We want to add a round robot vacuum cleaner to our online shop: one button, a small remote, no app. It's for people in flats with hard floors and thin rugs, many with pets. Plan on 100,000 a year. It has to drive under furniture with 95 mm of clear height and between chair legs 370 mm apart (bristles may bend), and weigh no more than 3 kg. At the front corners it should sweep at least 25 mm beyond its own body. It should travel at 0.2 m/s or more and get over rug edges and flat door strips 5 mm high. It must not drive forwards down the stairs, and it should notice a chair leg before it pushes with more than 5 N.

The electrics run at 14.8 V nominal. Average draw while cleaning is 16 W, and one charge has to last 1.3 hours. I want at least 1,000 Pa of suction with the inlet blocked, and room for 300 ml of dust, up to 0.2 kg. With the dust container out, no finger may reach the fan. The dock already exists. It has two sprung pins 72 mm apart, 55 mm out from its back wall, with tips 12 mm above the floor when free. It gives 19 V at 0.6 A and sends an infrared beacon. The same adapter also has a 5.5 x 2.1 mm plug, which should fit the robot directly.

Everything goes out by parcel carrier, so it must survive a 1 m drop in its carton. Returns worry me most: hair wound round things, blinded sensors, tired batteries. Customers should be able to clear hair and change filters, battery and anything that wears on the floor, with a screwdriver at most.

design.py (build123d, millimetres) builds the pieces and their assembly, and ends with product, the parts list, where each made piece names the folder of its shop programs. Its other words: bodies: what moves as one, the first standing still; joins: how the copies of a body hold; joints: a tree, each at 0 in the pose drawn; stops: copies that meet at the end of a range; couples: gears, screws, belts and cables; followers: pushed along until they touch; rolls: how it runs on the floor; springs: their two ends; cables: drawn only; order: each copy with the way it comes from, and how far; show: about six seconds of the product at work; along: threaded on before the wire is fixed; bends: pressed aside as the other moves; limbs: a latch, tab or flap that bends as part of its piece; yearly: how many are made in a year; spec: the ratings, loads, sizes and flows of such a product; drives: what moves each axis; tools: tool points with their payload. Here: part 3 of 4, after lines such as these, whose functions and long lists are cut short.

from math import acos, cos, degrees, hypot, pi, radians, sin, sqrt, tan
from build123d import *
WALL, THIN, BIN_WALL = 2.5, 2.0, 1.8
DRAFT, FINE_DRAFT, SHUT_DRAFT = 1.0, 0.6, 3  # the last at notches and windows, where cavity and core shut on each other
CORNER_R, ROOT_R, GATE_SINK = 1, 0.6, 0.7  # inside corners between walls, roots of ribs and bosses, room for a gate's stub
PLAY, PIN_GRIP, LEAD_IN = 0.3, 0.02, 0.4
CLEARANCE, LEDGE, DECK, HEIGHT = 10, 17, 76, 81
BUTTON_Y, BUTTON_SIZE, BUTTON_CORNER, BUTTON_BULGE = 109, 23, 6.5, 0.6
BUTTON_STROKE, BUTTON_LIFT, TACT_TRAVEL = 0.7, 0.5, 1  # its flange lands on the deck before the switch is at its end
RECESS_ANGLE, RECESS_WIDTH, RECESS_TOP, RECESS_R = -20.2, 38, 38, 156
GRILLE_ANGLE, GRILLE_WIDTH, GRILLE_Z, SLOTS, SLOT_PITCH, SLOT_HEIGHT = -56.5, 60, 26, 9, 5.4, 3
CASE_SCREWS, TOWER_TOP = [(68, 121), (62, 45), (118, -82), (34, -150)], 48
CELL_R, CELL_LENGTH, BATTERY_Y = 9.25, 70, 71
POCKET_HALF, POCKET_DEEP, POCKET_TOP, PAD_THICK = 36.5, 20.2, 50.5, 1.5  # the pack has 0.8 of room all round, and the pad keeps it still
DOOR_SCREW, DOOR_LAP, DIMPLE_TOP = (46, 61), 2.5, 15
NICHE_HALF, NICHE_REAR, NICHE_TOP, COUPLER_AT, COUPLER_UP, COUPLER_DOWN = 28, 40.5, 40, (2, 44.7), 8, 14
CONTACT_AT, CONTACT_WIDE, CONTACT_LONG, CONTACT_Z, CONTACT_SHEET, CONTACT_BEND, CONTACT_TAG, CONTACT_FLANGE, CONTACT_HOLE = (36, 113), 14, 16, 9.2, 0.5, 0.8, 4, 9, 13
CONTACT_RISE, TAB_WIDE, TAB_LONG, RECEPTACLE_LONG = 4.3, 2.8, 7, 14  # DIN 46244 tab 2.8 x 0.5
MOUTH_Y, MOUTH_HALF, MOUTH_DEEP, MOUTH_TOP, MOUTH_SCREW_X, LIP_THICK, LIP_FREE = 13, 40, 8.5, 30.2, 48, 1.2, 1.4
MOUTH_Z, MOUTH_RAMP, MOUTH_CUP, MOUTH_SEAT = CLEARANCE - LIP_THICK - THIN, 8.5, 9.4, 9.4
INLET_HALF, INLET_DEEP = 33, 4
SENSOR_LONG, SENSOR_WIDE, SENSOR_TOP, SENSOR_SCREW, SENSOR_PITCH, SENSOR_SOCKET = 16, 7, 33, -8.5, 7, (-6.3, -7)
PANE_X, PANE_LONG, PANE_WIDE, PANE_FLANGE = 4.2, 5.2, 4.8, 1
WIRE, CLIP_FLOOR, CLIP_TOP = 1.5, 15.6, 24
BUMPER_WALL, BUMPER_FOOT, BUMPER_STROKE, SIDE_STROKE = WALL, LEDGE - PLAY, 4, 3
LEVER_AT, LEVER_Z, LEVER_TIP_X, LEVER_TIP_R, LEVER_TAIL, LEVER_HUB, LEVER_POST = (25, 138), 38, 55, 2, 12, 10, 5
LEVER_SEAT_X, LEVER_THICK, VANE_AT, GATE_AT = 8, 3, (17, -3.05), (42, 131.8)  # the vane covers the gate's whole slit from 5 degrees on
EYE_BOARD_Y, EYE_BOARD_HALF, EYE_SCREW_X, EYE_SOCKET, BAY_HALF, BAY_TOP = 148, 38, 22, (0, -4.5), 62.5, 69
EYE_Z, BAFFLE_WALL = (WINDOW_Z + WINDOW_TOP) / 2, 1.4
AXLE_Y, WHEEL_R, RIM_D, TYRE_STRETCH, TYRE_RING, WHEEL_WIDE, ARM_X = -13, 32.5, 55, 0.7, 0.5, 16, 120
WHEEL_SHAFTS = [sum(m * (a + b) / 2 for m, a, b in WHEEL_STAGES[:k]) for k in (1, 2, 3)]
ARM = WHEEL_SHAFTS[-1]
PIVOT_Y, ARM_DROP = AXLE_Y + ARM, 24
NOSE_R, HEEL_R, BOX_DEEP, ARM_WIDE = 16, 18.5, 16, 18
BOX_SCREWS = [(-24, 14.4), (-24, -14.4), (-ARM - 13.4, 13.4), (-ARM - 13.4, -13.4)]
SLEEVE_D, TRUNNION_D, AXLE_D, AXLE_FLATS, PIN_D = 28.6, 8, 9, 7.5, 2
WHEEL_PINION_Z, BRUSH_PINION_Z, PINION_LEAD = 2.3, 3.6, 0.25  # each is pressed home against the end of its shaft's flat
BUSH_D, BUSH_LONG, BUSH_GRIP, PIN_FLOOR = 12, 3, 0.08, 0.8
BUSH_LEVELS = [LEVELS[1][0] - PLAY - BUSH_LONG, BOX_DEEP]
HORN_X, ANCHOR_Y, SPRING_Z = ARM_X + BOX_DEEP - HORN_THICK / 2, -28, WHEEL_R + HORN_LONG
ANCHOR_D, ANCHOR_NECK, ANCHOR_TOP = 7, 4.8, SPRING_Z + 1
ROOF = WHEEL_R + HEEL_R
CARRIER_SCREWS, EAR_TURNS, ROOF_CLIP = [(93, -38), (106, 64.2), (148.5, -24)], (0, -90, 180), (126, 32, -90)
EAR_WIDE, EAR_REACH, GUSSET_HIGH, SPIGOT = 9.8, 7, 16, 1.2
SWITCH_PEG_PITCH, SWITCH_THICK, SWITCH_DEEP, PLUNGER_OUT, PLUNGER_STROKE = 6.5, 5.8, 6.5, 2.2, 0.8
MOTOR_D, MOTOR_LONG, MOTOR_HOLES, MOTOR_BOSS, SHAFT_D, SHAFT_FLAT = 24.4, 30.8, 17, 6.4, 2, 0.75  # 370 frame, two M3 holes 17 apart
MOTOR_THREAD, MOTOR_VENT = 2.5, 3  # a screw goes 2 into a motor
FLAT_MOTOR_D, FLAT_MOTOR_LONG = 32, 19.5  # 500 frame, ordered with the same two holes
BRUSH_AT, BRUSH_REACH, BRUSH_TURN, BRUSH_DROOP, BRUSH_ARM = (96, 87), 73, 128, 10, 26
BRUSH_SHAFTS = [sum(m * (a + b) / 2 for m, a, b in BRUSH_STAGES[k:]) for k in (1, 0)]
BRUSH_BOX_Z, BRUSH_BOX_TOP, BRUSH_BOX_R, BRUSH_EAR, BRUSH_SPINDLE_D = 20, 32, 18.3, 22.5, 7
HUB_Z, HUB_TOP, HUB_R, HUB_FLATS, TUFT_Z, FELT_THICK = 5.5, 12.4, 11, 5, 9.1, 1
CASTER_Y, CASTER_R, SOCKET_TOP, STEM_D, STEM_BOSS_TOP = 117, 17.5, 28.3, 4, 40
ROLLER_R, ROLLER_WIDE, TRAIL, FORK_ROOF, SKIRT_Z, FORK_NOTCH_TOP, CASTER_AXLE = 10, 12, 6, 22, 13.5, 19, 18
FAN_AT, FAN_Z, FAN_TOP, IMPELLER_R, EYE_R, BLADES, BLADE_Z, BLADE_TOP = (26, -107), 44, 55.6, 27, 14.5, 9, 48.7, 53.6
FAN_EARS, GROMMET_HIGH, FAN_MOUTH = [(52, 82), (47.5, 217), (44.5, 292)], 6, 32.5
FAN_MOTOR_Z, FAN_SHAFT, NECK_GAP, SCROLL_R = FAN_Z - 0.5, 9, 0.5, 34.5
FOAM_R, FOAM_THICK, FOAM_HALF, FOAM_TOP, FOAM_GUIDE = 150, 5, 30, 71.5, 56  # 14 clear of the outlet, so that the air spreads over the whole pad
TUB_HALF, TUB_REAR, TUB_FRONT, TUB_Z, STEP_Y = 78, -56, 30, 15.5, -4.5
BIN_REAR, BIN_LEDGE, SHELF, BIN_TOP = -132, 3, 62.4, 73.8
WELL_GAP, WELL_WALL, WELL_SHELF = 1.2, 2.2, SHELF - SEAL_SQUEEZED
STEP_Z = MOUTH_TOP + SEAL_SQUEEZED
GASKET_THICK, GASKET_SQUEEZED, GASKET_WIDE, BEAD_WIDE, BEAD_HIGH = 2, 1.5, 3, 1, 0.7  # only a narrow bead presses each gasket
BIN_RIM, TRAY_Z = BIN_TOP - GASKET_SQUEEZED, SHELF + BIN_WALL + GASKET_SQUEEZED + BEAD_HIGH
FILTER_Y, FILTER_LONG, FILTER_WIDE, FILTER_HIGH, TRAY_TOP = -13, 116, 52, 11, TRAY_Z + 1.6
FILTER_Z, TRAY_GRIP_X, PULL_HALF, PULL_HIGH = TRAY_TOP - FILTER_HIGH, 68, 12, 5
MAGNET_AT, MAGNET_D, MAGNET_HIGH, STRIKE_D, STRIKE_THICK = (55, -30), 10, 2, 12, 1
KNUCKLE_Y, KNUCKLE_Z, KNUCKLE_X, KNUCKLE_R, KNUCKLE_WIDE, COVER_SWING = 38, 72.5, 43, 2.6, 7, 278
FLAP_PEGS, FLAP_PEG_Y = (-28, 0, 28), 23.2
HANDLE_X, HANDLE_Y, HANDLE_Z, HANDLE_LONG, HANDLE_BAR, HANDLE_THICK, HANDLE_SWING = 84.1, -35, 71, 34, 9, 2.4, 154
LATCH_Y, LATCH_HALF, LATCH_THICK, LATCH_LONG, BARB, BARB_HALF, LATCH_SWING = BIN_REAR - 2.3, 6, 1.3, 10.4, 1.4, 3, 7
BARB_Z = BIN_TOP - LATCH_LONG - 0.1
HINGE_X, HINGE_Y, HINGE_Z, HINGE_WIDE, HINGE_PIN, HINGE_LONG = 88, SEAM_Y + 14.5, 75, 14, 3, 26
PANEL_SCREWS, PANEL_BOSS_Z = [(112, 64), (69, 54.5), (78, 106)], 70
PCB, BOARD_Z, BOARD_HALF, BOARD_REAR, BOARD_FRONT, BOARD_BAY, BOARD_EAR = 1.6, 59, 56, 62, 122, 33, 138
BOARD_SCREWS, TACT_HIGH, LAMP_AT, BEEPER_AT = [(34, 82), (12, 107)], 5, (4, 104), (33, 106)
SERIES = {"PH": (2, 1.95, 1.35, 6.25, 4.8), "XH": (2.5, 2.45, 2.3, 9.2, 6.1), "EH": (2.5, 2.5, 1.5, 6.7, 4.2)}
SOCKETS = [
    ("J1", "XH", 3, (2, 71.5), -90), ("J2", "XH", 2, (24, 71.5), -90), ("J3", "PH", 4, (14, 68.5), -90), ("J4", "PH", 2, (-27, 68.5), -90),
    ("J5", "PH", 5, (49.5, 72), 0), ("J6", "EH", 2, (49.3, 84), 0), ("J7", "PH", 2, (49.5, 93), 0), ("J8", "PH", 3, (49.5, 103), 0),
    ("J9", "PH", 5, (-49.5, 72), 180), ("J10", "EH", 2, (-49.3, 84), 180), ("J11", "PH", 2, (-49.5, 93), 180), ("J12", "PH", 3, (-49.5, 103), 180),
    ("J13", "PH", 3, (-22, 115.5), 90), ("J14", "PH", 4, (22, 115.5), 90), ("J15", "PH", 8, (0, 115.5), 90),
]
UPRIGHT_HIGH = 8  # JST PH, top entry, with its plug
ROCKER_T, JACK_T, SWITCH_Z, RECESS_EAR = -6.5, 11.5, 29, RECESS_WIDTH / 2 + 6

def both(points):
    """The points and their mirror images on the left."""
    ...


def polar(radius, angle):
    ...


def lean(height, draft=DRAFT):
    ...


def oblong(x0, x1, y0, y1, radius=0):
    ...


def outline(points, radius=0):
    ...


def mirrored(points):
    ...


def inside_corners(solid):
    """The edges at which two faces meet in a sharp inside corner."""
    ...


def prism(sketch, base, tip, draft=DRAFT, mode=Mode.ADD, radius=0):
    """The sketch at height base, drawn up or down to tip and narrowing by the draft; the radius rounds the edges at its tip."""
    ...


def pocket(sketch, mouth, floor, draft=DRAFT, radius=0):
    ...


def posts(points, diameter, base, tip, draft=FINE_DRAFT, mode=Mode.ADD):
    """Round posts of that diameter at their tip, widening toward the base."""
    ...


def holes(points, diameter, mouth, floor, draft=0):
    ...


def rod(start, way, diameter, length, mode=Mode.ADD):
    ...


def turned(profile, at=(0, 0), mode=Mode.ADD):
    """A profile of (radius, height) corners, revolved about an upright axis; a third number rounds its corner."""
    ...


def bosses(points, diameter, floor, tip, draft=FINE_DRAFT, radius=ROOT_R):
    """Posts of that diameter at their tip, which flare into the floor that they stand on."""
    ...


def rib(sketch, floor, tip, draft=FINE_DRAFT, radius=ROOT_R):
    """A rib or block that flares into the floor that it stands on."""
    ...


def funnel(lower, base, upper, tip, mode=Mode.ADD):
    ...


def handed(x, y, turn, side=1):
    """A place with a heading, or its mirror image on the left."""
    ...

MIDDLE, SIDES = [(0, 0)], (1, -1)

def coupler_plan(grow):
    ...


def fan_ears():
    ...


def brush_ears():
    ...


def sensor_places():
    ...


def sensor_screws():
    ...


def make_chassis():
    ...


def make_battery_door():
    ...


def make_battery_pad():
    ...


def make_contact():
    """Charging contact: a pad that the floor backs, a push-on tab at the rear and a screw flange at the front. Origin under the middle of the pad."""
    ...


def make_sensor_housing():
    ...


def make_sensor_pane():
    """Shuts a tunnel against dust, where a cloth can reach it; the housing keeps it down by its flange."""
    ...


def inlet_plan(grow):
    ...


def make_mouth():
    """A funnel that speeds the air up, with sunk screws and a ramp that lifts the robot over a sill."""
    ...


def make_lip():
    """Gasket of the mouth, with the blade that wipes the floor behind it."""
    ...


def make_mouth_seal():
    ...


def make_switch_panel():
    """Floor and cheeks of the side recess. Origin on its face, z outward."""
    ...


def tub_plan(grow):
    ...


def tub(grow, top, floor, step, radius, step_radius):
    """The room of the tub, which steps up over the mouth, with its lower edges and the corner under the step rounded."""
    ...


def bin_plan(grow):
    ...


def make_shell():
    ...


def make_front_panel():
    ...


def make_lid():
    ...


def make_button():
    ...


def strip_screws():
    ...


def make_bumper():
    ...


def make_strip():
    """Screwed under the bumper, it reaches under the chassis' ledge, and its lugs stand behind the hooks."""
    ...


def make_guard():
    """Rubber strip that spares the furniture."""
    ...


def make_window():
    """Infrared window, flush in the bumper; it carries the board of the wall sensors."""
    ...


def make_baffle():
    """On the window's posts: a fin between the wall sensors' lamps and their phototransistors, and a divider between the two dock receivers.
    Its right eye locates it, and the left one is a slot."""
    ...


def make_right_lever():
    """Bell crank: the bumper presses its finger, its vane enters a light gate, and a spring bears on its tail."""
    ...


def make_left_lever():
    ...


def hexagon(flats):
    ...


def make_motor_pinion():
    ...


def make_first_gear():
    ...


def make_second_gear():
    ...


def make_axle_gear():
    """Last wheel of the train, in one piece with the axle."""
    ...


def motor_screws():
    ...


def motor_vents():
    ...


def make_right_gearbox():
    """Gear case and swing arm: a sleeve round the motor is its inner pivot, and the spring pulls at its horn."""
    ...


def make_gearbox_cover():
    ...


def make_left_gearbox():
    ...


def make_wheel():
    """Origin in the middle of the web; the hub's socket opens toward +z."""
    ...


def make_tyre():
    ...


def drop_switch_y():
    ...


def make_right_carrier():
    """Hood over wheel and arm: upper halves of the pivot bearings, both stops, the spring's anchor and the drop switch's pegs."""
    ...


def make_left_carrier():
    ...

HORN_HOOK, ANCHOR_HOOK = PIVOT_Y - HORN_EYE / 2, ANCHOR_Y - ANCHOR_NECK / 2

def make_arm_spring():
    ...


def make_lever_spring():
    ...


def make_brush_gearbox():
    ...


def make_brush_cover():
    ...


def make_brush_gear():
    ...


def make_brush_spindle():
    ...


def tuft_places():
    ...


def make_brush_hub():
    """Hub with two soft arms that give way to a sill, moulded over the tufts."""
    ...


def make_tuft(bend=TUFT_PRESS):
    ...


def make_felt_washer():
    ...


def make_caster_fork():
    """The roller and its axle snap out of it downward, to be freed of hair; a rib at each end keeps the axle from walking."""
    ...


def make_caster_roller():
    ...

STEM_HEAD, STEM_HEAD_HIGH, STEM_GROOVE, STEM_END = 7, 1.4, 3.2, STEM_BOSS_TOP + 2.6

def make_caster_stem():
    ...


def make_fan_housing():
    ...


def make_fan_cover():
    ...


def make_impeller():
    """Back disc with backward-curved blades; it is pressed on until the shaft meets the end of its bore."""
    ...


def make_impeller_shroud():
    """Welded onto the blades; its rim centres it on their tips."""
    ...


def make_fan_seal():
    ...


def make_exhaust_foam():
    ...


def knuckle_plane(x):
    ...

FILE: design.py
def make_bin():
    """Tub with a step over the mouth, and a shelf that leads the clean air back to the fan."""
    step_top, magnets = STEP_Z + BIN_WALL, both([MAGNET_AT])
    with BuildPart() as part:
        add(tub(0, SHELF, TUB_Z, STEP_Z, CORNER_R + BIN_WALL, CORNER_R))
        prism(bin_plan(0), BIN_RIM, SHELF)
        fillet(inside_corners(part.part), CORNER_R)
        # Lug of the latch; the shut cover stands on it
        prism(oblong(-LATCH_HALF, LATCH_HALF, LATCH_Y + PLAY, BIN_REAR + 1), BIN_RIM, BIN_TOP - LATCH_LONG)
        prism(oblong(-LATCH_HALF, LATCH_HALF, LATCH_Y + PLAY, BIN_REAR - 0.1), BIN_RIM, BIN_TOP, 0)
        with BuildSketch(mode=Mode.PRIVATE) as knuckle:
            Circle(KNUCKLE_R)
            Polygon((0, 0.2 - KNUCKLE_R), (0, 1.2), (-4.6, -0.2), (-5.9, -0.2), (-5.9, -3.6), align=None)
        for side in SIDES:
            with Locations(knuckle_plane(side * (KNUCKLE_X - KNUCKLE_WIDE))):
                prism(knuckle.sketch, 0, side * KNUCKLE_WIDE, FINE_DRAFT)
                holes(MIDDLE, PIN_D - PIN_GRIP, 0, side * KNUCKLE_WIDE)
        pocket(bin_plan(-BIN_WALL), BIN_RIM, SHELF + BIN_WALL, radius=ROOT_R)
        pocket(bin_plan(-BEAD_WIDE), BIN_RIM, BIN_RIM - BEAD_HIGH, 0)
        add(tub(-BIN_WALL, SHELF + BIN_WALL, TUB_Z + BIN_WALL, step_top, CORNER_R, CORNER_R + BIN_WALL), mode=Mode.SUBTRACT)
        with Locations((0, MOUTH_Y)):
            pocket(inlet_plan(1), STEP_Z, step_top, 0)
        holes([FAN_AT], 2 * EYE_R, SHELF, SHELF + BIN_WALL)
        # Blind seats of the magnets, and beaded pegs for the flap
        bosses(magnets, MAGNET_D + 2 * BIN_WALL, TUB_Z + BIN_WALL, TUB_Z + MAGNET_HIGH + BIN_WALL, DRAFT)
        holes(magnets, MAGNET_D + 0.15, TUB_Z, TUB_Z + MAGNET_HIGH + 0.1)
        for x in FLAP_PEGS:
            turned([(r, step_top + z) for r, z in ((0, 0), (1.6, 0), (1.6, 1.1), (1.8, 1.4), (1.3, 2.5), (0, 2.5))], (x, FLAP_PEG_Y))
        # Rib that locates the rear edge of the filter tray
        rib(oblong(-50, 50, TUB_REAR - 2.4, TUB_REAR - 1.1), SHELF + BIN_WALL, TRAY_TOP - PLAY, 0)
    return part.part


def latch_window(z, deep):
    """Section at height z of the way down to the barb, so deep in the latch's arm; its three free sides lean."""
    grow = 0.1 + lean(z - BARB_Z, SHUT_DRAFT)
    return oblong(-BARB_HALF - grow, BARB_HALF + grow, LATCH_Y - deep, LATCH_Y + BARB + grow)


def make_bin_cover():
    """It swings right round until it hangs against the tub, so that no stop has to bear a hand."""
    top, barb = BIN_TOP + BIN_WALL, BARB_Z
    with BuildPart() as part:
        prism(bin_plan(0), BIN_TOP, top, 0)
        # Ribs that stiffen it over its gasket and hold tray and filter down
        with BuildSketch(mode=Mode.PRIVATE) as ribs:
            add(bin_plan(-GASKET_WIDE - 0.2))
            add(bin_plan(-GASKET_WIDE - 1.6), mode=Mode.SUBTRACT)
            with Locations(*both([(35, 0)])):
                add(oblong(-0.7, 0.7, -88, TUB_FRONT - 1))
        prism(ribs.sketch, BIN_TOP, TRAY_TOP, FINE_DRAFT)
        with BuildSketch(mode=Mode.PRIVATE) as knuckle:
            Circle(KNUCKLE_R)
            upper, lower = top - KNUCKLE_Z - 0.05, BIN_TOP - KNUCKLE_Z + 0.05
            Polygon((0, upper), (-6.5, upper), (-6.5, lower), (-5, lower), (-1, -2.2), (1.9, 1.7), align=None)
        for side in SIDES:
            with Locations(knuckle_plane(side * (KNUCKLE_X + PLAY))):
                prism(knuckle.sketch, 0, side * KNUCKLE_WIDE, FINE_DRAFT)
                holes(MIDDLE, PIN_D + 0.15, 0, side * KNUCKLE_WIDE)
        # Lugs of the handle
        for side in SIDES:
            prism(oblong(side * TUB_HALF, side * (HANDLE_X - PLAY), HANDLE_Y - 3.5, HANDLE_Y + 3.5), BIN_TOP, top, 0)
            prism(oblong(side * (TUB_HALF + BIN_LEDGE + 0.2), side * (HANDLE_X - PLAY), HANDLE_Y - 3.5, HANDLE_Y + 3.5), BIN_TOP, HANDLE_Z - 3, FINE_DRAFT)
            rod((side * HANDLE_X, HANDLE_Y, HANDLE_Z), (-side, 0, 0), PIN_D - PIN_GRIP, 4, Mode.SUBTRACT)
        # Latch, with a window over its barb
        prism(oblong(-LATCH_HALF, LATCH_HALF, LATCH_Y - LATCH_THICK, BIN_REAR + 1), BIN_TOP, top, 0)
        prism(oblong(-LATCH_HALF, LATCH_HALF, LATCH_Y - LATCH_THICK, LATCH_Y), BIN_TOP, barb - 2.6, FINE_DRAFT)
        with BuildSketch(Plane.YZ):
            Polygon((LATCH_Y - 0.5, barb), (LATCH_Y + BARB, barb), (LATCH_Y + BARB, barb - 0.5), (LATCH_Y - 0.2, barb - 2.6), (LATCH_Y - 0.5, barb - 2.6), align=None)
        extrude(amount=BARB_HALF, both=True)
        funnel(latch_window(barb, 0.12), barb, latch_window(top, 0.25), top, Mode.SUBTRACT)
    return part.part


def gasket(plan, outside):
    """Soft closed-cell EPDM sponge, 25 kPa at a quarter squeezed."""
    with BuildPart() as part:
        prism(plan(outside), 0, GASKET_THICK, 0)
        pocket(plan(outside - GASKET_WIDE), 0, GASKET_THICK, 0)
    return part.part


def make_cover_gasket():
    return gasket(bin_plan, 0)


def make_tray_gasket():
    return gasket(tub_plan, 0.5)


def make_bin_handle():
    """A bail that lies flat on the bin's cover."""
    top, rear, half = BIN_TOP + BIN_WALL + HANDLE_THICK, HANDLE_Y - HANDLE_LONG, HANDLE_X + WALL
    with BuildPart() as part:
        prism(oblong(-half + 1, half - 1, rear, rear + HANDLE_BAR), top, top - HANDLE_THICK)
        for side in SIDES:
            prism(oblong(side * HANDLE_X, side * half, rear, HANDLE_Y + 3.5), top, HANDLE_Z - 3)
        rod((-half, HANDLE_Y, HANDLE_Z), (1, 0, 0), PIN_D + 0.2, 2 * half, Mode.SUBTRACT)
    return part.part


def filter_plan(grow):
    return oblong(-FILTER_LONG / 2 - grow, FILTER_LONG / 2 + grow, -FILTER_WIDE / 2 - grow, FILTER_WIDE / 2 + grow, max(2 + grow, 1))

def make_filter_tray():
    """Frame of the mesh, with a bead on its gasket and a grip at each end; the pleated filter lies in it."""
    floor = FILTER_Z - 0.2
    with BuildPart() as part:
        prism(tub_plan(0.7).moved(Pos(0, -FILTER_Y)), TRAY_Z, TRAY_TOP, 0)
        with Locations((0, -FILTER_Y)):
            prism(tub_plan(0), TRAY_Z, TRAY_Z - BEAD_HIGH, 0)
            pocket(tub_plan(-BEAD_WIDE), TRAY_Z, TRAY_Z - BEAD_HIGH, 0)
        with Locations(*both([(TRAY_GRIP_X, 0)])):
            prism(oblong(-0.8, 0.8, -PULL_HALF, PULL_HALF), TRAY_TOP, TRAY_TOP + PULL_HIGH)
        prism(filter_plan(1.9), TRAY_Z, floor - 1.6)
        pocket(filter_plan(0.3), TRAY_TOP, floor)
        with GridLocations(FILTER_LONG / 3 - 1, 0, 3, 1):
            pocket(oblong(2 - FILTER_LONG / 6, FILTER_LONG / 6 - 2, 3 - FILTER_WIDE / 2, FILTER_WIDE / 2 - 3, 2), floor, floor - 1.6, 0)
    return part.part


def make_mesh():
    with BuildPart() as part:
        prism(filter_plan(-0.2), 0, 0.2, 0)
    return part.part


def make_hepa_filter():
    pleats, half = 22, FILTER_LONG / 2 - 2
    ridge = [(half * (k / pleats - 1), 1 + (FILTER_HIGH - 2.6) * (k % 2)) for k in range(2 * pleats + 1)]
    with BuildPart() as part:
        prism(filter_plan(0.18), 0, FILTER_HIGH, 0)
        pocket(filter_plan(-2.2), 0, FILTER_HIGH, 0)
        with Locations((0, FILTER_WIDE / 2 - 1), (0, 1 - FILTER_WIDE / 2)):
            prism(oblong(-PULL_HALF, PULL_HALF, -0.6, 0.6), FILTER_HIGH, FILTER_HIGH + PULL_HIGH, 0)
        with BuildSketch(Plane.XZ):
            Polygon(*ridge, *((x, z + 1.2) for x, z in ridge[::-1]), align=None)
        extrude(amount=FILTER_WIDE / 2 - 2, both=True)
    return part.part


def make_flap():
    with BuildPart() as part:
        prism(oblong(-INLET_HALF - 3.5, INLET_HALF + 3.5, MOUTH_Y - INLET_DEEP - 3, FLAP_PEG_Y + 3.4, 2), 0, 1, 0)
        holes([(x, FLAP_PEG_Y) for x in FLAP_PEGS], 3, 0, 1)
    return part.part


# ---------------------------------------------------------------- boards

def main_board_plan():
    return outline(mirrored([(BOARD_BAY, BOARD_FRONT), (BOARD_BAY, BOARD_EAR), (BOARD_HALF - 5, BOARD_EAR), (BOARD_HALF, BOARD_EAR - 8), (BOARD_HALF, BOARD_REAR)]), 1.5)


def drop_board_plan():
    return oblong(-9.5, 9.5, -12, 4.5, 1.5)


def eye_board_plan():
    return oblong(-EYE_BOARD_HALF, EYE_BOARD_HALF, -9, 9, 1.5)


def bare_board(plan, screws, diameter):
    with BuildPart() as part:
        prism(plan, 0, PCB, 0)
        holes(screws, diameter, 0, PCB)
    return part.part


def make_main_board():
    return bare_board(main_board_plan(), both(BOARD_SCREWS), 3.2)


def make_drop_board():
    return bare_board(drop_board_plan(), [(0, SENSOR_SCREW)], 2.4)


def make_bumper_board():
    return bare_board(eye_board_plan(), both([(EYE_SCREW_X, 0)]), 2.4)


# ---------------------------------------------------------------- bought parts

def cross_recess(size, top):
    pocket(Sketch([oblong(-0.45 * size, 0.45 * size, -0.1 * size, 0.1 * size)]), top, top - 0.4 * size, 0)
    pocket(Sketch([oblong(-0.1 * size, 0.1 * size, -0.45 * size, 0.45 * size)]), top, top - 0.4 * size, 0)


def make_tapping_screw(d, length):
    head, high = 0.95 * d, 0.83 * d
    with BuildPart() as part:
        turned([(0, -length), (0.1 * d, -length), (d / 2, 0.8 * d - length), (d / 2, 0), (head, 0), (head, 0.58 * high), (0.65 * head, high), (0, high)])
        cross_recess(d, high)
    return part.part


def make_motor_screw():
    with BuildPart() as part:
        turned([(0, -4), (1.15, -4), (1.5, -3.65), (1.5, 0), (2.8, 0), (2.8, 1.1), (1.6, 2.4), (0, 2.4)])
        cross_recess(3, 2.4)
    return part.part


def make_fan_motor_screw():
    with BuildPart() as part:
        turned([(0, -5), (1.2, -5), (1.5, -4.7), (1.5, -1.86), (3.36, 0), (0, 0)])
        pocket(hexagon(2), 0, -1.3, 0)
    return part.part


def make_pin(d, length):
    with BuildPart() as part:
        posts(MIDDLE, d, 0, length, 0)
        chamfer(part.edges().filter_by(GeomType.CIRCLE), 0.1 * d)
    return part.part


def knurl(d, start, end):
    with PolarLocations(d / 2, 3):
        pocket(outline([(-0.1 * d, 0), (0.05 * d, -0.06 * d), (0.05 * d, 0.06 * d)]), start, end, 0)


def make_grooved_pin(d, length, start, end):
    with BuildPart() as part:
        add(make_pin(d, length))
        knurl(d, start, end)
    return part.part


def make_ring(bore, outer, high):
    with BuildPart() as part:
        turned([(bore / 2, 0), (outer / 2, 0), (outer / 2, high), (bore / 2, high)])
    return part.part


def make_bush():
    with BuildPart() as part:
        add(make_ring(AXLE_D, BUSH_D, BUSH_LONG))
        chamfer(part.edges().filter_by(GeomType.CIRCLE), 0.2)
    return part.part


def make_receptacle():
    """Push-on receptacle with its crimp barrel; its jaws are closer than the tab is thick. Origin at the tab's foot."""
    with BuildPart() as part:
        prism(oblong(-1.9, 1.9, -0.55, 1.15, 0.4), 0.5, TAB_LONG + 0.5, 0)
        posts([(0, 0.3)], 1.6, TAB_LONG + 0.5, RECEPTACLE_LONG, 0)
        pocket(oblong(-TAB_WIDE / 2 - 0.05, TAB_WIDE / 2 + 0.05, 0.1 - CONTACT_SHEET / 2, CONTACT_SHEET / 2 - 0.1), 0.5, TAB_LONG + 0.1, 0)
    return part.part


def make_disc(diameter, high):
    with BuildPart() as part:
        posts(MIDDLE, diameter, 0, high, 0)
    return part.part


def make_clip():
    with BuildPart() as part:
        turned([(STEM_GROOVE / 2, 0), (3.5, 0), (3.5, 0.6), (STEM_GROOVE / 2, 0.6)])
        pocket(oblong(-1.35, 1.35, 0, 4), 0, 0.6, 0)
    return part.part


def make_grommet():
    with BuildPart() as part:
        turned([(2, 0), (4.5, 0), (4.5, 2), (3, 2), (3, 2 + THIN), (4.5, 2 + THIN), (4.5, GROMMET_HIGH), (2, GROMMET_HIGH)])
    return part.part


def motor_can(diameter, length):
    """Face at z = 0, can below it."""
    r = diameter / 2
    turned([(0, -length), (r - 0.4, -length), (r, 0.4 - length), (r, -0.8), (r - 0.8, 0), (MOTOR_BOSS / 2, 0), (MOTOR_BOSS / 2, 1.5), (0, 1.5)])
    holes(motor_screws(), 3, 0, -MOTOR_THREAD)
    holes(MIDDLE, SHAFT_D + 0.06, 1.5, -length)


def motor_shaft(back, front, pinion_z=None):
    """With a chamfered end and, for a pinion, a flat that ends where it stops."""
    r = SHAFT_D / 2
    turned([(0, -back), (r, -back), (r, front - 0.2), (r - 0.2, front), (0, front)])
    if pinion_z:
        pocket(oblong(-r, r, SHAFT_FLAT, SHAFT_D), front, pinion_z + PINION_LEAD, 0)


def make_wheel_motor():
    """With the encoder's board, Hall sensor and plug on its tail."""
    tail = -MOTOR_LONG - PCB
    with BuildPart() as part:
        motor_can(MOTOR_D, MOTOR_LONG)
        posts(MIDDLE, MOTOR_D - 1, -MOTOR_LONG, tail, 0)
        prism(oblong(-5.5, 5.5, 6.8, 10.2), tail, tail - 5, 0)
        prism(oblong(-2, 2, -8.6, -7), tail, tail - 3.4, 0)
        holes(MIDDLE, SHAFT_D + 1, -MOTOR_LONG, tail)
    return part.part


def make_wheel_rotor():
    """Shaft, with the encoder's magnet."""
    with BuildPart() as part:
        motor_shaft(MOTOR_LONG + 5, 7.5, WHEEL_PINION_Z)
        posts(MIDDLE, 12, -MOTOR_LONG - 2.2, -MOTOR_LONG - 5, 0)
    return part.part


def make_brush_motor():
    with BuildPart() as part:
        motor_can(FLAT_MOTOR_D, FLAT_MOTOR_LONG)
        with Locations((-11, 1), (-11, -1)):
            prism(oblong(-1, 1, -0.2, 0.2), -FLAT_MOTOR_LONG, -FLAT_MOTOR_LONG - 2.5, 0)
    return part.part


def make_fan_motor():
    with BuildPart() as part:
        motor_can(MOTOR_D, MOTOR_LONG)
        holes(motor_vents(), MOTOR_VENT, 0, -MOTOR_LONG)
        with Locations((0, 2), (0, -2)):
            prism(oblong(-MOTOR_D / 2 - 3, 1 - MOTOR_D / 2, -1, 1), 3 - MOTOR_LONG, 3.4 - MOTOR_LONG, 0)
    return part.part


def make_brush_rotor():
    with BuildPart() as part:
        motor_shaft(FLAT_MOTOR_LONG, 7.6, BRUSH_PINION_Z)
    return part.part


def make_fan_rotor():
    with BuildPart() as part:
        motor_shaft(MOTOR_LONG, FAN_SHAFT)
        knurl(SHAFT_D, 4.5, 8)
    return part.part


def make_battery_coupler():
    """Panel receptacle with the pack's plug in it, and a barbed wing at each end. Origin under the roof that it snaps into"""
    with BuildPart() as part:
        prism(coupler_plan(0), -8, COUPLER_UP, 0)
        for side in SIDES:
            with BuildSketch(Plane.XZ):
                add(outline([(side * x, z) for x, z in ((4.5, WALL + 0.15), (5.2, WALL + 0.15), (4.7, WALL + 3), (4.5, WALL + 3))]))
            extrude(amount=1.5, both=True)
            pocket(oblong(side * 3.45, side * 4.05, -3, 3), COUPLER_UP, 0.2, 0)
        prism(oblong(-6.5, 6.5, -3.2, 3.2), -1.2, 0, 0)
        prism(coupler_plan(-0.6), -COUPLER_DOWN, -8, 0)
    return part.part


def make_battery():
    """Four 18650 cells, two by two, in a shrink sleeve with their protection board."""
    with BuildPart() as part:
        with BuildSketch(Plane.YZ):
            RectangleRounded(4 * CELL_R + 0.6, 4 * CELL_R + 0.4, CELL_R)
        extrude(amount=CELL_LENGTH / 2, both=True)
        chamfer(part.edges().filter_by(lambda e: abs(e.center().X) > CELL_LENGTH / 2 - 1), 1)
    return part.part


def make_drop_switch():
    """Subminiature snap switch, lying flat; its terminals along x are common, normally open and normally closed. Origin at the foot of its face, under the plunger."""
    with BuildPart() as part:
        prism(oblong(-6.4, 6.4, -SWITCH_DEEP, 0), 0, SWITCH_THICK, 0)
        with Locations((-5, 0), (0, 0), (5, 0)):
            prism(oblong(-0.2, 0.2, -SWITCH_DEEP - 3.5, -SWITCH_DEEP), 2.2, 3.6, 0)
        holes([(x * SWITCH_PEG_PITCH / 2, 1.8 - SWITCH_DEEP) for x in (1, -1)], 2, 0, SWITCH_THICK)
        rod((0, 0, SWITCH_THICK / 2), (0, -1, 0), 2.1, 2 + PLUNGER_STROKE + 0.4, Mode.SUBTRACT)
    return part.part


def make_drop_plunger():
    with BuildPart() as part:
        rod((0, -2, SWITCH_THICK / 2), (0, 1, 0), 2, 2 + PLUNGER_OUT)
    return part.part


def make_start_switch():
    with BuildPart() as part:
        prism(oblong(-3, 3, -3, 3), 0, 3.5, 0)
        holes(MIDDLE, 3.6, 3.5, 2 - TACT_TRAVEL)
    return part.part


def make_start_stem():
    with BuildPart() as part:
        posts(MIDDLE, 3.5, 2, TACT_HIGH, 0)
    return part.part


def make_light_gate():
    with BuildPart() as part:
        prism(oblong(-6.6, 6.6, -3.2, 3.2), 0, -10.8, 0)
        pocket(oblong(-2.5, 2.5, -4, 4), -2.6, -10.8, 0)
    return part.part


def make_lamp():
    with BuildPart() as part:
        turned([(0, 0), (1.9, 0), (1.9, 1), (1.5, 1), (1.5, 3.7), (1.1, 4.7), (0, 5.2)])
    return part.part


def socket_sizes(series, ways):
    """Half width, depth behind and ahead of the pin row, and height."""
    pitch, end, back, front, high = SERIES[series]
    return (ways - 1) * pitch / 2 + end, back, front, high


def make_socket(series, ways):
    """Side-entry header, its mouth toward +x, with the keyed plug of its lead in it."""
    half, back, front, high = socket_sizes(series, ways)
    with BuildPart() as part:
        prism(oblong(-back, front, -half, half), 0, high, 0)
        prism(oblong(front, front + 2, 0.3 - half, half - 0.3), 0.5, high - 0.4, 0)
        pocket(oblong(front - 3.5, front, -0.8, 0.8), high, high - 0.6, 0)
    return part.part


def make_upright_socket(ways):
    """Top-entry header with the keyed plug of its lead in it. Origin in the middle of the pin row."""
    half = socket_sizes("PH", ways)[0]
    with BuildPart() as part:
        prism(oblong(-half, half, -2.8, 1.7), 0, 6, 0)
        prism(oblong(0.3 - half, half - 0.3, -2.3, 1.3), 6, UPRIGHT_HIGH, 0)
        pocket(oblong(-0.8, 0.8, 1.3, 1.7), 6, 2, 0)
    return part.part


def make_rocker():
    with BuildPart() as part:
        prism(oblong(-9.5, 9.5, -6.35, 6.35), -11, 0, 0)
        prism(oblong(-10.5, 10.5, -7.5, 7.5, 1), 0, 2, 0)
        with BuildSketch(Plane.XZ):
            Polygon((-8.3, 2), (8.3, 2), (8, 5), (0, 3.2), (-8.3, 3), align=None)
        extrude(amount=5, both=True)
        with Locations((-3.5, 0), (3.5, 0)):
            prism(oblong(-0.4, 0.4, -2.4, 2.4), -11, -17, 0)
    return part.part


def make_jack():
    with BuildPart() as part:
        turned([(0, -13), (3.25, -13), (3.25, -8), (4, -8), (4, 0), (5, 0), (5, 2), (2.85, 2), (2.85, -7), (1, -7), (1, 0.5), (0, 0.5)])
    return part.part


def make_jack_nut():
    with BuildPart() as part:
        prism(hexagon(10), 0, 2, 0)
        holes(MIDDLE, 8, 0, 2)
    return part.part


# ---------------------------------------------------------------- places (copy 1 is the right one, copy 2 the left)

ARMS = [Location(Plane((side * ARM_X, PIVOT_Y, WHEEL_R), x_dir=(0, side, 0), z_dir=(side, 0, 0))) for side in SIDES]
TRAINS = [ARMS[0], ARMS[1] * Rot(0, 0, 180)]
WHEELS = [train * Pos(-ARM, 0, -1 - WHEEL_WIDE / 2) for train in TRAINS]
BRUSH_BOXES = [Pos(side * BRUSH_AT[0], BRUSH_AT[1]) * Rot(0, 0, 90 + 90 * side) for side in SIDES]
BRUSH_MOTORS = [box * Pos(BRUSH_SHAFTS[1], 0, BRUSH_BOX_TOP + THIN) * Rot(180, 0, 0) for box in BRUSH_BOXES]
BRUSHES = [Pos(side * BRUSH_AT[0], BRUSH_AT[1]) * Rot(0, 0, side * BRUSH_TURN) for side in SIDES]
DROP_SWITCHES = [Pos(side * HORN_X, drop_switch_y(), ROOF + THIN) for side in SIDES]
FAN = Pos(*FAN_AT) * Rot(0, 0, GRILLE_ANGLE)
BATTERY, COUPLER = Pos(0, BATTERY_Y, POCKET_TOP - 2 * CELL_R - 0.2), Pos(*COUPLER_AT, NICHE_TOP)
CASTER, BOARD_TOP = Pos(0, CASTER_Y), BOARD_Z + PCB
RECESS = Rot(0, 0, RECESS_ANGLE) * Location(Plane((RECESS_R, 0, SWITCH_Z), x_dir=(0, 1, 0), z_dir=(1, 0, 0)))
EYE_BOARD = Location(Plane((0, EYE_BOARD_Y, EYE_Z), x_dir=(-1, 0, 0), z_dir=(0, 1, 0)))
UPWARD = Rot(180, 0, 0)
EYE_PLUG = EYE_BOARD * Pos(*EYE_SOCKET) * UPWARD
TABS = [Pos(x, y + (CONTACT_SHEET - CONTACT_LONG) / 2, CONTACT_Z + CONTACT_TAG) for x, y in both([CONTACT_AT])]
SENSOR_SOCKETS = [place * Pos(*SENSOR_SOCKET, SENSOR_TOP + PCB) * Rot(0, 0, -90) for place in sensor_places()]


def along_x(x, y, z, way=1):
    return Pos(x, y, z) * Rot(0, 90 * way, 0)


def down(points, z):
    return [Pos(x, y, z) for x, y in points]


def up(points, z):
    return [Pos(x, y, z) * UPWARD for x, y in points]


def sockets(series, ways):
    socket = make_socket(series, ways)
    return [Pos(*at, BOARD_TOP) * Rot(0, 0, turn) * socket for _, s, n, at, turn in SOCKETS if (s, n) == (series, ways)]


def copies(piece, places):
    return [place * piece for place in places]


if __name__ == "__main__":
    long_screw, short_screw, small_screw = make_tapping_screw(2.9, 9.5), make_tapping_screw(2.9, 8), make_tapping_screw(2.2, 6.5)
    longest_screw, motor_screw, pinion, lamp, washer = make_tapping_screw(2.9, 13), make_motor_screw(), make_motor_pinion(), make_lamp(), make_ring(3.2, ANCHOR_D, 0.5)
    assembly = Compound(children=[
        Location() * make_chassis(),  # Chassis-1
        Location() * make_shell(),  # Upper shell-1
        Location() * make_front_panel(),  # Front panel-1
        Location() * make_lid(),  # Lid-1
        Pos(0, BUTTON_Y) * make_button(),  # Button-1
        *copies(make_grooved_pin(HINGE_PIN, HINGE_LONG, HINGE_LONG / 3, 2 * HINGE_LONG / 3), [along_x(side * HINGE_X - HINGE_LONG / 2, HINGE_Y, HINGE_Z) for side in SIDES]),  # Hinge pin
        *copies(long_screw, up(both(CASE_SCREWS), TOWER_TOP - WALL)),  # Case screw
        *copies(short_screw, up(both(PANEL_SCREWS), PANEL_BOSS_Z - THIN)),  # Panel screw
        Location() * make_bumper(),  # Bumper-1
        Location() * make_strip(),  # Bumper strip-1
        Location() * make_guard(),  # Bumper guard-1
        Location() * make_window(),  # Bumper window-1
        EYE_BOARD * make_bumper_board(),  # Bumper board-1
        Location() * make_baffle(),  # Sensor baffle-1
        EYE_PLUG * make_upright_socket(8),  # Bumper board socket-1
        *copies(small_screw, [EYE_BOARD * place for place in up(both([(EYE_SCREW_X, 0)]), 0)]),  # Bumper board screw
        *copies(make_tapping_screw(2.6, 8), up(strip_screws(), BUMPER_FOOT - WALL)),  # Strip screw
        Pos(*LEVER_AT, LEVER_Z) * make_right_lever(),  # Right bumper lever-1
        Pos(-LEVER_AT[0], LEVER_AT[1], LEVER_Z) * make_left_lever(),  # Left bumper lever-1
        *copies(make_lever_spring(), [along_x(side * (LEVER_SEAT_X + 0.02), LEVER_AT[1] - LEVER_TAIL, LEVER_Z, side) for side in SIDES]),  # Lever spring
        *copies(make_ring(2.7, 6, 0.5), down(both([LEVER_AT]), LEVER_Z + LEVER_HUB / 2 + 0.2)),  # Lever washer
        *copies(small_screw, down(both([LEVER_AT]), LEVER_Z + LEVER_HUB / 2 + 0.7)),  # Lever screw
        ARMS[0] * make_right_gearbox(),  # Right gearbox-1
        ARMS[1] * make_left_gearbox(),  # Left gearbox-1
        *copies(make_gearbox_cover(), TRAINS),  # Gearbox cover
        *copies(small_screw, [train * place for train in TRAINS for place in down(BOX_SCREWS, ARM_WIDE)]),  # Gearbox screw
        *copies(make_wheel_motor(), ARMS),  # Wheel motor
        *copies(make_wheel_rotor(), TRAINS),  # Wheel rotor
        *copies(motor_screw, [arm * place for arm in ARMS for place in down(motor_screws(), THIN)]),  # Wheel motor screw
        *copies(pinion, [motor * Pos(0, 0, WHEEL_PINION_Z) for motor in TRAINS] + [motor * Pos(0, 0, BRUSH_PINION_Z) for motor in BRUSH_MOTORS]),  # Motor pinion
        *copies(make_pin(PIN_D, ARM_WIDE), [train * Pos(-x, 0, PIN_FLOOR) for train in TRAINS for x in WHEEL_SHAFTS[:2]]),  # Gear pin
        *copies(make_bush(), [train * Pos(-ARM, 0, z) for train in TRAINS for z in BUSH_LEVELS]),  # Axle bush
        *copies(make_first_gear(), [train * Pos(-WHEEL_SHAFTS[0], 0) for train in TRAINS]),  # First gear
        *copies(make_second_gear(), [train * Pos(-WHEEL_SHAFTS[1], 0) for train in TRAINS]),  # Second gear
        *copies(make_axle_gear(), [train * Pos(-ARM, 0) for train in TRAINS]),  # Axle gear
        *copies(make_wheel(), WHEELS),  # Wheel
        *copies(make_tyre(), WHEELS),  # Tyre
        *copies(long_screw, [wheel * Pos(0, 0, -1) * UPWARD for wheel in WHEELS]),  # Wheel screw
        Location() * make_right_carrier(),  # Right wheel carrier-1
        Location() * make_left_carrier(),  # Left wheel carrier-1
        *copies(long_screw, down(both(CARRIER_SCREWS), WHEEL_R + SPIGOT + WALL)),  # Carrier screw
        *copies(make_arm_spring(), [Pos(side * HORN_X, HORN_HOOK, SPRING_Z) * Rot(90, 0, 0) for side in SIDES]),  # Arm spring
        *copies(washer, down(both([(HORN_X, ANCHOR_Y)]), ANCHOR_TOP)),  # Anchor washer
        *copies(long_screw, down(both([(HORN_X, ANCHOR_Y)]), ANCHOR_TOP + 0.5)),  # Anchor screw
        *copies(make_drop_switch(), DROP_SWITCHES),  # Wheel drop switch
        *copies(make_drop_plunger(), DROP_SWITCHES),  # Wheel drop plunger
        *copies(make_brush_gearbox(), BRUSH_BOXES),  # Brush gearbox
        *copies(make_brush_cover(), BRUSH_BOXES),  # Brush gearbox cover
        *copies(make_brush_motor(), BRUSH_MOTORS),  # Brush motor
        *copies(make_brush_rotor(), BRUSH_MOTORS),  # Brush rotor
        *copies(motor_screw, [motor * place for motor in BRUSH_MOTORS for place in down(motor_screws(), THIN)]),  # Brush motor screw
        *copies(make_pin(PIN_D, 14), [box * Pos(BRUSH_SHAFTS[0], 0, BRUSH_BOX_Z - 1) for box in BRUSH_BOXES]),  # Brush gear pin
        *copies(make_brush_gear(), [box * Pos(BRUSH_SHAFTS[0], 0) for box in BRUSH_BOXES]),  # Brush gear
        *copies(make_brush_spindle(), BRUSH_BOXES),  # Brush spindle
        *copies(longest_screw, down(brush_ears(), BRUSH_BOX_TOP + THIN)),  # Brush gearbox screw
        *copies(make_felt_washer(), down(both([BRUSH_AT]), HUB_TOP)),  # Felt washer
        *copies(make_brush_hub(), BRUSHES),  # Brush hub
        *copies(make_tuft(), [brush * place for brush in BRUSHES for place in tuft_places()]),  # Bristle tuft
        *copies(small_screw, up(both([BRUSH_AT]), HUB_Z + 2.2)),  # Brush screw
        CASTER * make_caster_fork(),  # Caster fork-1
        CASTER * make_caster_stem(),  # Caster stem-1
        CASTER * Pos(0, 0, STEM_BOSS_TOP + 0.22) * make_clip(),  # Caster clip-1
        CASTER * along_x(-CASTER_AXLE / 2, -TRAIL, ROLLER_R) * make_pin(PIN_D, CASTER_AXLE),  # Caster axle-1
        CASTER * along_x(0, -TRAIL, ROLLER_R) * make_caster_roller(),  # Caster roller-1
        FAN * make_fan_housing(),  # Fan housing-1
        FAN * make_fan_cover(),  # Fan cover-1
        FAN * make_impeller(),  # Impeller-1
        FAN * make_impeller_shroud(),  # Impeller shroud-1
        FAN * Pos(0, 0, FAN_MOTOR_Z) * make_fan_motor(),  # Fan motor-1
        FAN * Pos(0, 0, FAN_MOTOR_Z) * make_fan_rotor(),  # Fan rotor-1
        *copies(make_fan_motor_screw(), [FAN * place for place in down(motor_screws(), FAN_Z + WALL)]),  # Fan motor screw
        *copies(make_grommet(), down(fan_ears(), FAN_Z - 2)),  # Fan grommet
        *copies(make_ring(3.1, 4, GROMMET_HIGH), down(fan_ears(), FAN_Z - 2)),  # Fan sleeve
        *copies(washer, down(fan_ears(), FAN_Z - 2 + GROMMET_HIGH)),  # Fan washer
        *copies(longest_screw, down(fan_ears(), FAN_Z - 1.5 + GROMMET_HIGH)),  # Fan screw
        Pos(*FAN_AT, WELL_SHELF) * make_fan_seal(),  # Fan seal-1
        Rot(0, 0, GRILLE_ANGLE) * Location(Plane.YZ.offset(FOAM_R)) * make_exhaust_foam(),  # Exhaust foam-1
        Pos(0, MOUTH_Y) * make_mouth(),  # Suction mouth-1
        Pos(0, MOUTH_Y) * make_lip(),  # Suction lip-1
        Pos(0, MOUTH_Y, MOUTH_TOP) * make_mouth_seal(),  # Mouth seal-1
        *copies(short_screw, up(both([(MOUTH_SCREW_X, MOUTH_Y)]), MOUTH_SEAT)),  # Mouth screw
        Location() * make_bin(),  # Dust bin-1
        Location() * make_bin_cover(),  # Bin cover-1
        *copies(make_grooved_pin(PIN_D, 2 * KNUCKLE_WIDE, 0, KNUCKLE_WIDE - PLAY), [along_x(side * (KNUCKLE_X - KNUCKLE_WIDE + PLAY / 2), KNUCKLE_Y, KNUCKLE_Z, side) for side in SIDES]),  # Bin pin
        Location() * make_bin_handle(),  # Bin handle-1
        *copies(make_grooved_pin(PIN_D, 6, 0, 2.7), [along_x(side * (HANDLE_X - 2.8), HANDLE_Y, HANDLE_Z, side) for side in SIDES]),  # Handle pin
        Pos(0, 0, STEP_Z + BIN_WALL) * make_flap(),  # Inlet flap-1
        Pos(0, 0, BIN_TOP - GASKET_THICK) * make_cover_gasket(),  # Cover gasket-1
        Pos(0, 0, SHELF + BIN_WALL) * make_tray_gasket(),  # Tray gasket-1
        *copies(make_disc(MAGNET_D, MAGNET_HIGH), down(both([MAGNET_AT]), TUB_Z + 0.1)),  # Bin magnet
        *copies(make_disc(STRIKE_D, STRIKE_THICK), down(both([MAGNET_AT]), TUB_Z - STRIKE_THICK - 0.1)),  # Magnet strike
        Pos(0, FILTER_Y) * make_filter_tray(),  # Filter tray-1
        Pos(0, FILTER_Y, FILTER_Z - 0.2) * make_mesh(),  # Filter mesh-1
        Pos(0, FILTER_Y, FILTER_Z) * make_hepa_filter(),  # HEPA filter-1
        BATTERY * make_battery(),  # Battery-1
        COUPLER * make_battery_coupler(),  # Battery coupler-1
        Pos(0, BATTERY_Y, CLEARANCE + THIN) * make_battery_pad(),  # Battery pad-1
        Location() * make_battery_door(),  # Battery door-1
        *copies(short_screw, up(both([DOOR_SCREW]), DIMPLE_TOP - THIN)),  # Door screw
        *copies(make_contact(), down(both([CONTACT_AT]), CONTACT_Z)),  # Charging contact
        *copies(small_screw, up(both([(CONTACT_AT[0], CONTACT_AT[1] + CONTACT_HOLE)]), CONTACT_Z + CONTACT_RISE)),  # Contact screw
        *copies(make_receptacle(), TABS),  # Contact receptacle
        *copies(make_sensor_pane(), [place * Pos(side * PANE_X, 0) for place in sensor_places() for side in SIDES]),  # Drop sensor pane
        *copies(make_sensor_housing(), sensor_places()),  # Drop sensor housing
        *copies(make_drop_board(), [place * Pos(0, 0, SENSOR_TOP) for place in sensor_places()]),  # Drop sensor board
        *copies(lamp, [place * Pos(-SENSOR_PITCH / 2, 0, SENSOR_TOP) * UPWARD for place in sensor_places()]),  # Infrared lamp
        *copies(lamp, [place * Pos(SENSOR_PITCH / 2, 0, SENSOR_TOP) * UPWARD for place in sensor_places()]),  # Phototransistor
        *copies(make_upright_socket(3), SENSOR_SOCKETS),  # Sensor board socket
        *copies(small_screw, down(sensor_screws(), SENSOR_TOP + PCB)),  # Sensor screw
        Pos(0, 0, BOARD_Z) * make_main_board(),  # Main board-1
        *copies(short_screw, down(both(BOARD_SCREWS), BOARD_TOP)),  # Board screw
        Pos(0, BUTTON_Y, BOARD_TOP) * make_start_switch(),  # Start switch-1
        Pos(0, BUTTON_Y, BOARD_TOP) * make_start_stem(),  # Start switch stem-1
        *copies(make_light_gate(), down(both([GATE_AT]), BOARD_Z)),  # Light gate
        *sockets("XH", 3),  # Battery socket
        *sockets("XH", 2),  # Switch socket
        *sockets("EH", 2),  # Drop switch socket
        *sockets("PH", 2),  # Two-way socket
        *sockets("PH", 3),  # Drop sensor socket
        *sockets("PH", 4),  # Charger input socket
        *sockets("PH", 5),  # Wheel socket
        *sockets("PH", 8),  # Bumper socket
        RECESS * make_switch_panel(),  # Switch panel-1
        RECESS * Pos(ROCKER_T, 0) * make_rocker(),  # Main switch-1
        RECESS * Pos(JACK_T, 0) * make_jack(),  # Charging socket-1
        RECESS * Pos(JACK_T, 0, -THIN - 2) * make_jack_nut(),  # Socket nut-1
    ])

# ---------------------------------------------------------------- product

def made(folder, material, finish="black plastic", **more):
    return {"folder": folder, "material": material, "finish": finish, **more}


def bought(name, finish, material, grams, **more):
    return {"bought": name, "finish": finish, "material": material, "grams": grams, **more}


def named(piece, *numbers):
    return [f"{piece}-{n}" for n in numbers]


def share(piece, count, k):
    """The copies that belong to side k, where each side has count of them."""
    return named(piece, *range(count * (k - 1) + 1, count * k + 1))


def put(names, way=None, travel=30, **more):
    return {"put": [names] if isinstance(names, str) else names, **({"from": list(way), "travel": travel} if way else {}), **more}


def hinge(name, on, at, axis, **more):
    return {"name": name, "type": "hinge", "on": on, "moves": name, "at": list(at), "axis": list(axis), **more}


def slide(name, on, at, axis, span, **more):
    return {"name": name, "type": "slide", "on": on, "moves": name, "at": list(at), "axis": list(axis), "range": span, **more}


def spot(place, x=0, y=0, z=0):
    return tuple((place * Pos(x, y, z)).position)


def terminals(place, at, heading, pitch):
    """The middle of a row of terminals on a placed part, the lead's heading there, and the step from core to core."""
    turn = Location((0, 0, 0), place.orientation)
    return [Vector(spot(frame, *v)) for frame, v in ((place, at), (turn, heading), (turn, pitch))]


def plug(reference, pins_aside=0):
    """Where a lead leaves its plug on the main board."""
    _, series, ways, at, turn = next(s for s in SOCKETS if s[0] == reference)
    pitch, _, _, front, high = SERIES[series]
    return terminals(Pos(*at, BOARD_TOP) * Rot(0, 0, turn), (front + 2, pins_aside * pitch, high / 2), X, (0, pitch, 0))


def held(clip, z, side=1):
    """Where a lead lies in a wire clip."""
    return terminals(handed(*clip, side), (0, 0, z), X, (0, 0, WIRE))


def lead(d, colours, start, via, end, body="frame", twist=0):
    """Cores side by side, one of each colour, from the terminals at start over some points and clips to those at end, which lie on that body.
    Each core has the same number at both ends; twist turns them about each other on the way."""
    stations = [start, *(at if isinstance(at, list) else [Vector(at)] for at in via), end]
    points = [station[0] for station in stations]
    steps = [(b - a).normalized() for a, b in zip(points, points[1:])]
    headings, across = [start[1]], [start[2]]
    for k, station in enumerate(stations[1:], 1):
        if len(station) > 1:
            headings.append(station[1])
            across.append(station[2] if station is end or station[2].dot(across[-1]) > 0 else -station[2])
        else:
            headings.append((steps[k - 1] + steps[k]).normalized())
            square = (across[-1] - headings[k] * across[-1].dot(headings[k])).normalized()
            across.append(square.rotate(Axis((0, 0, 0), headings[k]), -twist / len(steps)) * d)
    bodies, colours = ["frame"] * (len(points) - 1) + [body], colours.split()
    return [{"d": d, "finish": f"{colour} plastic", "through": [[b, list(p + a * (k - (len(colours) - 1) / 2)), list(h)] for b, p, h, a in zip(bodies, points, headings, across)]}
            for k, colour in enumerate(colours)]


def flipped(points, side):
    return [(side * x, y, z) for x, y, z in points]


X, Y, Z, BELOW = (1, 0, 0), (0, 1, 0), (0, 0, 1), (0, 0, -1)
HANDS = [(1, 1, "right"), (2, -1, "left")]
BARREL = (0, 0.3, RECEPTACLE_LONG)
LOWER_PAIR, UPPER_PAIR = CLIP_FLOOR + WIRE + 0.05, CLIP_FLOOR + 3 * WIRE + 0.05
M3_HOLES = [{"male": False, "d": 3, "pitch": 0.5, "from": [x, y, 0], "to": [x, y, -MOTOR_THREAD]} for x, y in motor_screws()]
WHEEL_MOTOR = "brushed DC motor RS-370 12 V 2.5 W 4100 rpm with Hall encoder"
BRUSH_MOTOR = "brushed DC motor RF-500 12 V 0.8 W 4900 rpm"
FAN_MOTOR = "brushed DC motor RS-370 12 V 9 W 15000 rpm with vented can and knurled shaft"
SNAP_SWITCH, TACT_SWITCH = "micro switch 12.8 x 5.8 30 V 0.1 A, spring return", "soft tactile switch 6 x 6 x 5 12 V 50 mA, closing at 0.5 of 1 mm travel, spring return"


def wheel_module(k, side, hand):
    out, box = (side, 0, 0), f"{hand.title()} gearbox-1"
    return [
        {"group": f"{hand} wheel", "steps": [put(f"Wheel-{k}"), put(f"Tyre-{k}", out)]},
        {"group": f"{hand} cover", "steps": [put(f"Gearbox cover-{k}"), put(f"Axle bush-{2 * k}", (-side, 0, 0))]},
        {"group": f"{hand} wheel module", "steps": [
            put(box), put([*share("Gear pin", 2, k), f"Axle bush-{2 * k - 1}"], out), put([f"Wheel motor-{k}", f"Wheel rotor-{k}"], (-side, 0, 0), 40), put(share("Wheel motor screw", 2, k), out),
            put(f"Motor pinion-{k}", out), put(f"First gear-{k}", out), put(f"Second gear-{k}", out), put(f"Axle gear-{k}", out, 40), put(f"@{hand} cover", out),
            put(share("Gearbox screw", 4, k), out), put(f"@{hand} wheel", (-side, 0, 0), 50), put(f"Wheel screw-{k}", (-side, 0, 0))]},
        put(f"@{hand} wheel module", Z, 80), put(f"{hand.title()} wheel carrier-1", Z, 60), put(share("Carrier screw", 3, k), Z, 50),
        put([f"Wheel drop switch-{k}", f"Wheel drop plunger-{k}"], Z), put(f"Arm spring-{k}", Z), put(f"Anchor washer-{k}", Z), put(f"Anchor screw-{k}", Z)]


def brush_drive(k, hand):
    return [
        {"group": f"{hand} brush motor", "steps": [put(f"Brush gearbox cover-{k}"), put([f"Brush motor-{k}", f"Brush rotor-{k}"], Z), put(share("Brush motor screw", 2, k), BELOW), put(f"Motor pinion-{k + 2}", BELOW)]},
        {"group": f"{hand} brush drive", "steps": [put(f"Brush gearbox-{k}"), put(f"Brush gear pin-{k}", Z), put(f"Brush spindle-{k}", Z, 40), put(f"Brush gear-{k}", Z), put(f"@{hand} brush motor", Z)]},
        put(f"@{hand} brush drive", Z, 70), put(share("Brush gearbox screw", 2, k), Z, 40)]


def drop_sensor(k):
    return [
        {"group": f"drop sensor {k}", "steps": [put(f"Drop sensor board-{k}"), put([f"Infrared lamp-{k}", f"Phototransistor-{k}"], BELOW), put(f"Sensor board socket-{k}", Z)]},
        put(share("Drop sensor pane", 2, k), Z, 50), put(f"Drop sensor housing-{k}", Z, 50), put(f"@drop sensor {k}", Z, 50), put(f"Sensor screw-{k}", Z, 40)]


SOCKET_COPIES = ["Battery socket-1", "Switch socket-1", "Bumper socket-1", *named("Two-way socket", 1, 2, 3), *named("Drop sensor socket", 1, 2, 3),
                 *named("Drop switch socket", 1, 2), *named("Charger input socket", 1, 2), *named("Wheel socket", 1, 2)]
OUTWARD, INWARD = (*polar(1, RECESS_ANGLE), 0), (*polar(-1, RECESS_ANGLE), 0)

product = {
    "name": "Robot vacuum cleaner",
    "yearly": 100000,
    "pieces": {
        "Chassis": made("chassis", "ABS", "#202020 plastic"),
        "Upper shell": made("upper_shell", "ABS", "#202020 plastic"),
        "Front panel": made("front_panel", "ABS"),
        "Lid": made("lid", "ABS"),
        "Button": made("button", "PC"),  # smoked, so that the lamp shows through it
        "Bumper": made("bumper", "ABS", "#202020 plastic"),
        "Bumper strip": made("bumper_strip", "ABS", "#202020 plastic"),
        "Bumper guard": made("bumper_guard", "rubber NR", "black rubber"),
        "Bumper window": made("bumper_window", "PC", "#140a0c plastic"),
        "Sensor baffle": made("sensor_baffle", "ABS"),
        "Right bumper lever": made("right_lever", "acetal (POM)"),
        "Left bumper lever": made("left_lever", "acetal (POM)"),
        "Lever spring": made("lever_spring", "stainless steel 304", "stainless steel"),
        "Right gearbox": made("right_gearbox", "ABS"),
        "Left gearbox": made("left_gearbox", "ABS"),
        "Gearbox cover": made("gearbox_cover", "ABS"),
        "Motor pinion": made("motor_pinion", "PA6", "#e8dcb8 plastic"),
        "First gear": made("first_gear", "acetal (POM)", "white plastic"),
        "Second gear": made("second_gear", "PA6", "#e8dcb8 plastic"),
        "Axle gear": made("axle_gear", "acetal (POM)", "white plastic"),
        "Wheel": made("wheel", "ABS"),
        "Tyre": made("tyre", "TPE", "#303030 rubber"),
        "Right wheel carrier": made("right_carrier", "ABS"),
        "Left wheel carrier": made("left_carrier", "ABS"),
        "Arm spring": made("arm_spring", "stainless steel 304", "stainless steel"),
        "Brush gearbox": made("brush_gearbox", "acetal (POM)"),
        "Brush gearbox cover": made("brush_cover", "acetal (POM)"),
        "Brush gear": made("brush_gear", "acetal (POM)", "white plastic"),
        "Brush spindle": made("brush_spindle", "PA6", "#e8dcb8 plastic"),
        "Brush hub": made("brush_hub", "TPU"),
        "Felt washer": made("felt_washer", "felt", "grey felt"),
        "Caster fork": made("caster_fork", "acetal (POM)"),
        "Caster roller": made("caster_roller", "PA6", "white plastic"),
        "Caster stem": made("caster_stem", "cold-heading steel C10C", "zinc steel"),
        "Fan housing": made("fan_housing", "ABS"),
        "Fan cover": made("fan_cover", "ABS"),
        "Impeller": made("impeller", "PA6", "grey plastic"),
        "Impeller shroud": made("impeller_shroud", "PA6", "grey plastic"),
        "Fan seal": made("fan_seal", "rubber EPDM", "dark grey rubber"),
        "Exhaust foam": made("exhaust_foam", "foam", "black foam"),
        "Suction mouth": made("mouth", "ABS"),
        "Suction lip": made("lip", "TPE", "dark grey rubber"),
        "Mouth seal": made("mouth_seal", "rubber EPDM", "dark grey rubber"),
        "Dust bin": made("bin", "ABS", "clear"),
        "Bin cover": made("bin_cover", "ABS", "clear"),
        "Bin handle": made("bin_handle", "ABS", "#6fa8dc plastic"),
        "Cover gasket": made("cover_gasket", "foam", "dark grey foam"),
        "Tray gasket": made("tray_gasket", "foam", "dark grey foam"),
        "Inlet flap": made("flap", "silicone", "grey rubber"),
        "Filter tray": made("filter_tray", "PP", "#6fa8dc plastic"),
        "Battery door": made("battery_door", "ABS", "#202020 plastic"),
        "Battery pad": made("battery_pad", "foam", "dark grey foam"),
        "Charging contact": made("contact", "brass C260", "nickel"),
        "Drop sensor housing": made("sensor_housing", "ABS"),
        "Drop sensor pane": made("sensor_pane", "PC", "clear"),
        "Switch panel": made("switch_panel", "ABS"),
        "Main board": made("main_board", "FR4", "green plastic"),
        "Drop sensor board": made("drop_board", "FR4", "green plastic"),
        "Bumper board": made("bumper_board", "FR4", "green plastic"),
        **{name: {"bought": "TAPPING 2.9x9.5"} for name in ("Case screw", "Wheel screw", "Carrier screw", "Anchor screw")},
        **{name: {"bought": "TAPPING 2.9x13"} for name in ("Brush gearbox screw", "Fan screw")},
        **{name: {"bought": "TAPPING 2.9x8"} for name in ("Panel screw", "Mouth screw", "Door screw", "Board screw")},
        **{name: {"bought": "TAPPING 2.2x6.5"} for name in ("Bumper board screw", "Lever screw", "Gearbox screw", "Brush screw", "Contact screw", "Sensor screw")},
        **{name: {"bought": "ISO7045 M3x4"} for name in ("Wheel motor screw", "Brush motor screw")},
        "Lever washer": {"bought": "ISO7089 M2.5"},
        **{name: {"bought": "ISO7089 M3"} for name in ("Fan washer", "Anchor washer")},
        "Axle bush": bought("oiled sintered bronze bush 9 x 12 x 3", "bronze", "sintered bronze", 1),
        "Strip screw": {"bought": "TAPPING 2.6x8"},
        "Fan motor screw": {"bought": "ISO10642 M3x5"},
        **{name: {"bought": "ISO2338 2x18"} for name in ("Gear pin", "Caster axle")},
        "Hinge pin": bought("centre-grooved pin ISO 8742 3 x 26", "steel", "steel", 1.4),
        "Brush gear pin": {"bought": "ISO2338 2x14"},
        "Bin pin": bought("half-length grooved pin ISO 8745 2 x 14", "steel", "steel", 0.34),
        "Handle pin": bought("half-length grooved pin ISO 8745 2 x 6", "steel", "steel", 0.15),
        "Caster clip": {"bought": "DIN6799 3.2"},
        "Main switch": {"bought": "SWITCH rocker"},
        "Charging socket": {"bought": "JACK 5.5x2.1"},
        "Socket nut": bought("panel nut M8 x 1", "nickel", "brass", 0.6, threads=[{"male": False, "d": 8, "pitch": 1, "from": [0, 0, 0], "to": [0, 0, 2]}]),
        "Wheel motor": bought(WHEEL_MOTOR, "zinc steel", "steel", 56, threads=M3_HOLES),
        "Wheel rotor": bought(WHEEL_MOTOR, "steel", "steel", 3),
        "Brush motor": bought(BRUSH_MOTOR, "zinc steel", "steel", 45, threads=M3_HOLES),
        "Brush rotor": bought(BRUSH_MOTOR, "steel", "steel", 0.7),
        "Fan motor": bought(FAN_MOTOR, "zinc steel", "steel", 54, threads=M3_HOLES),
        "Fan rotor": bought(FAN_MOTOR, "steel", "steel", 1),
        "Fan grommet": bought("rubber grommet 4 x 9 x 6", "black rubber", "rubber", 0.3),
        "Fan sleeve": bought("spacer sleeve 3.1 x 4 x 6", "brass", "brass", 0.25),
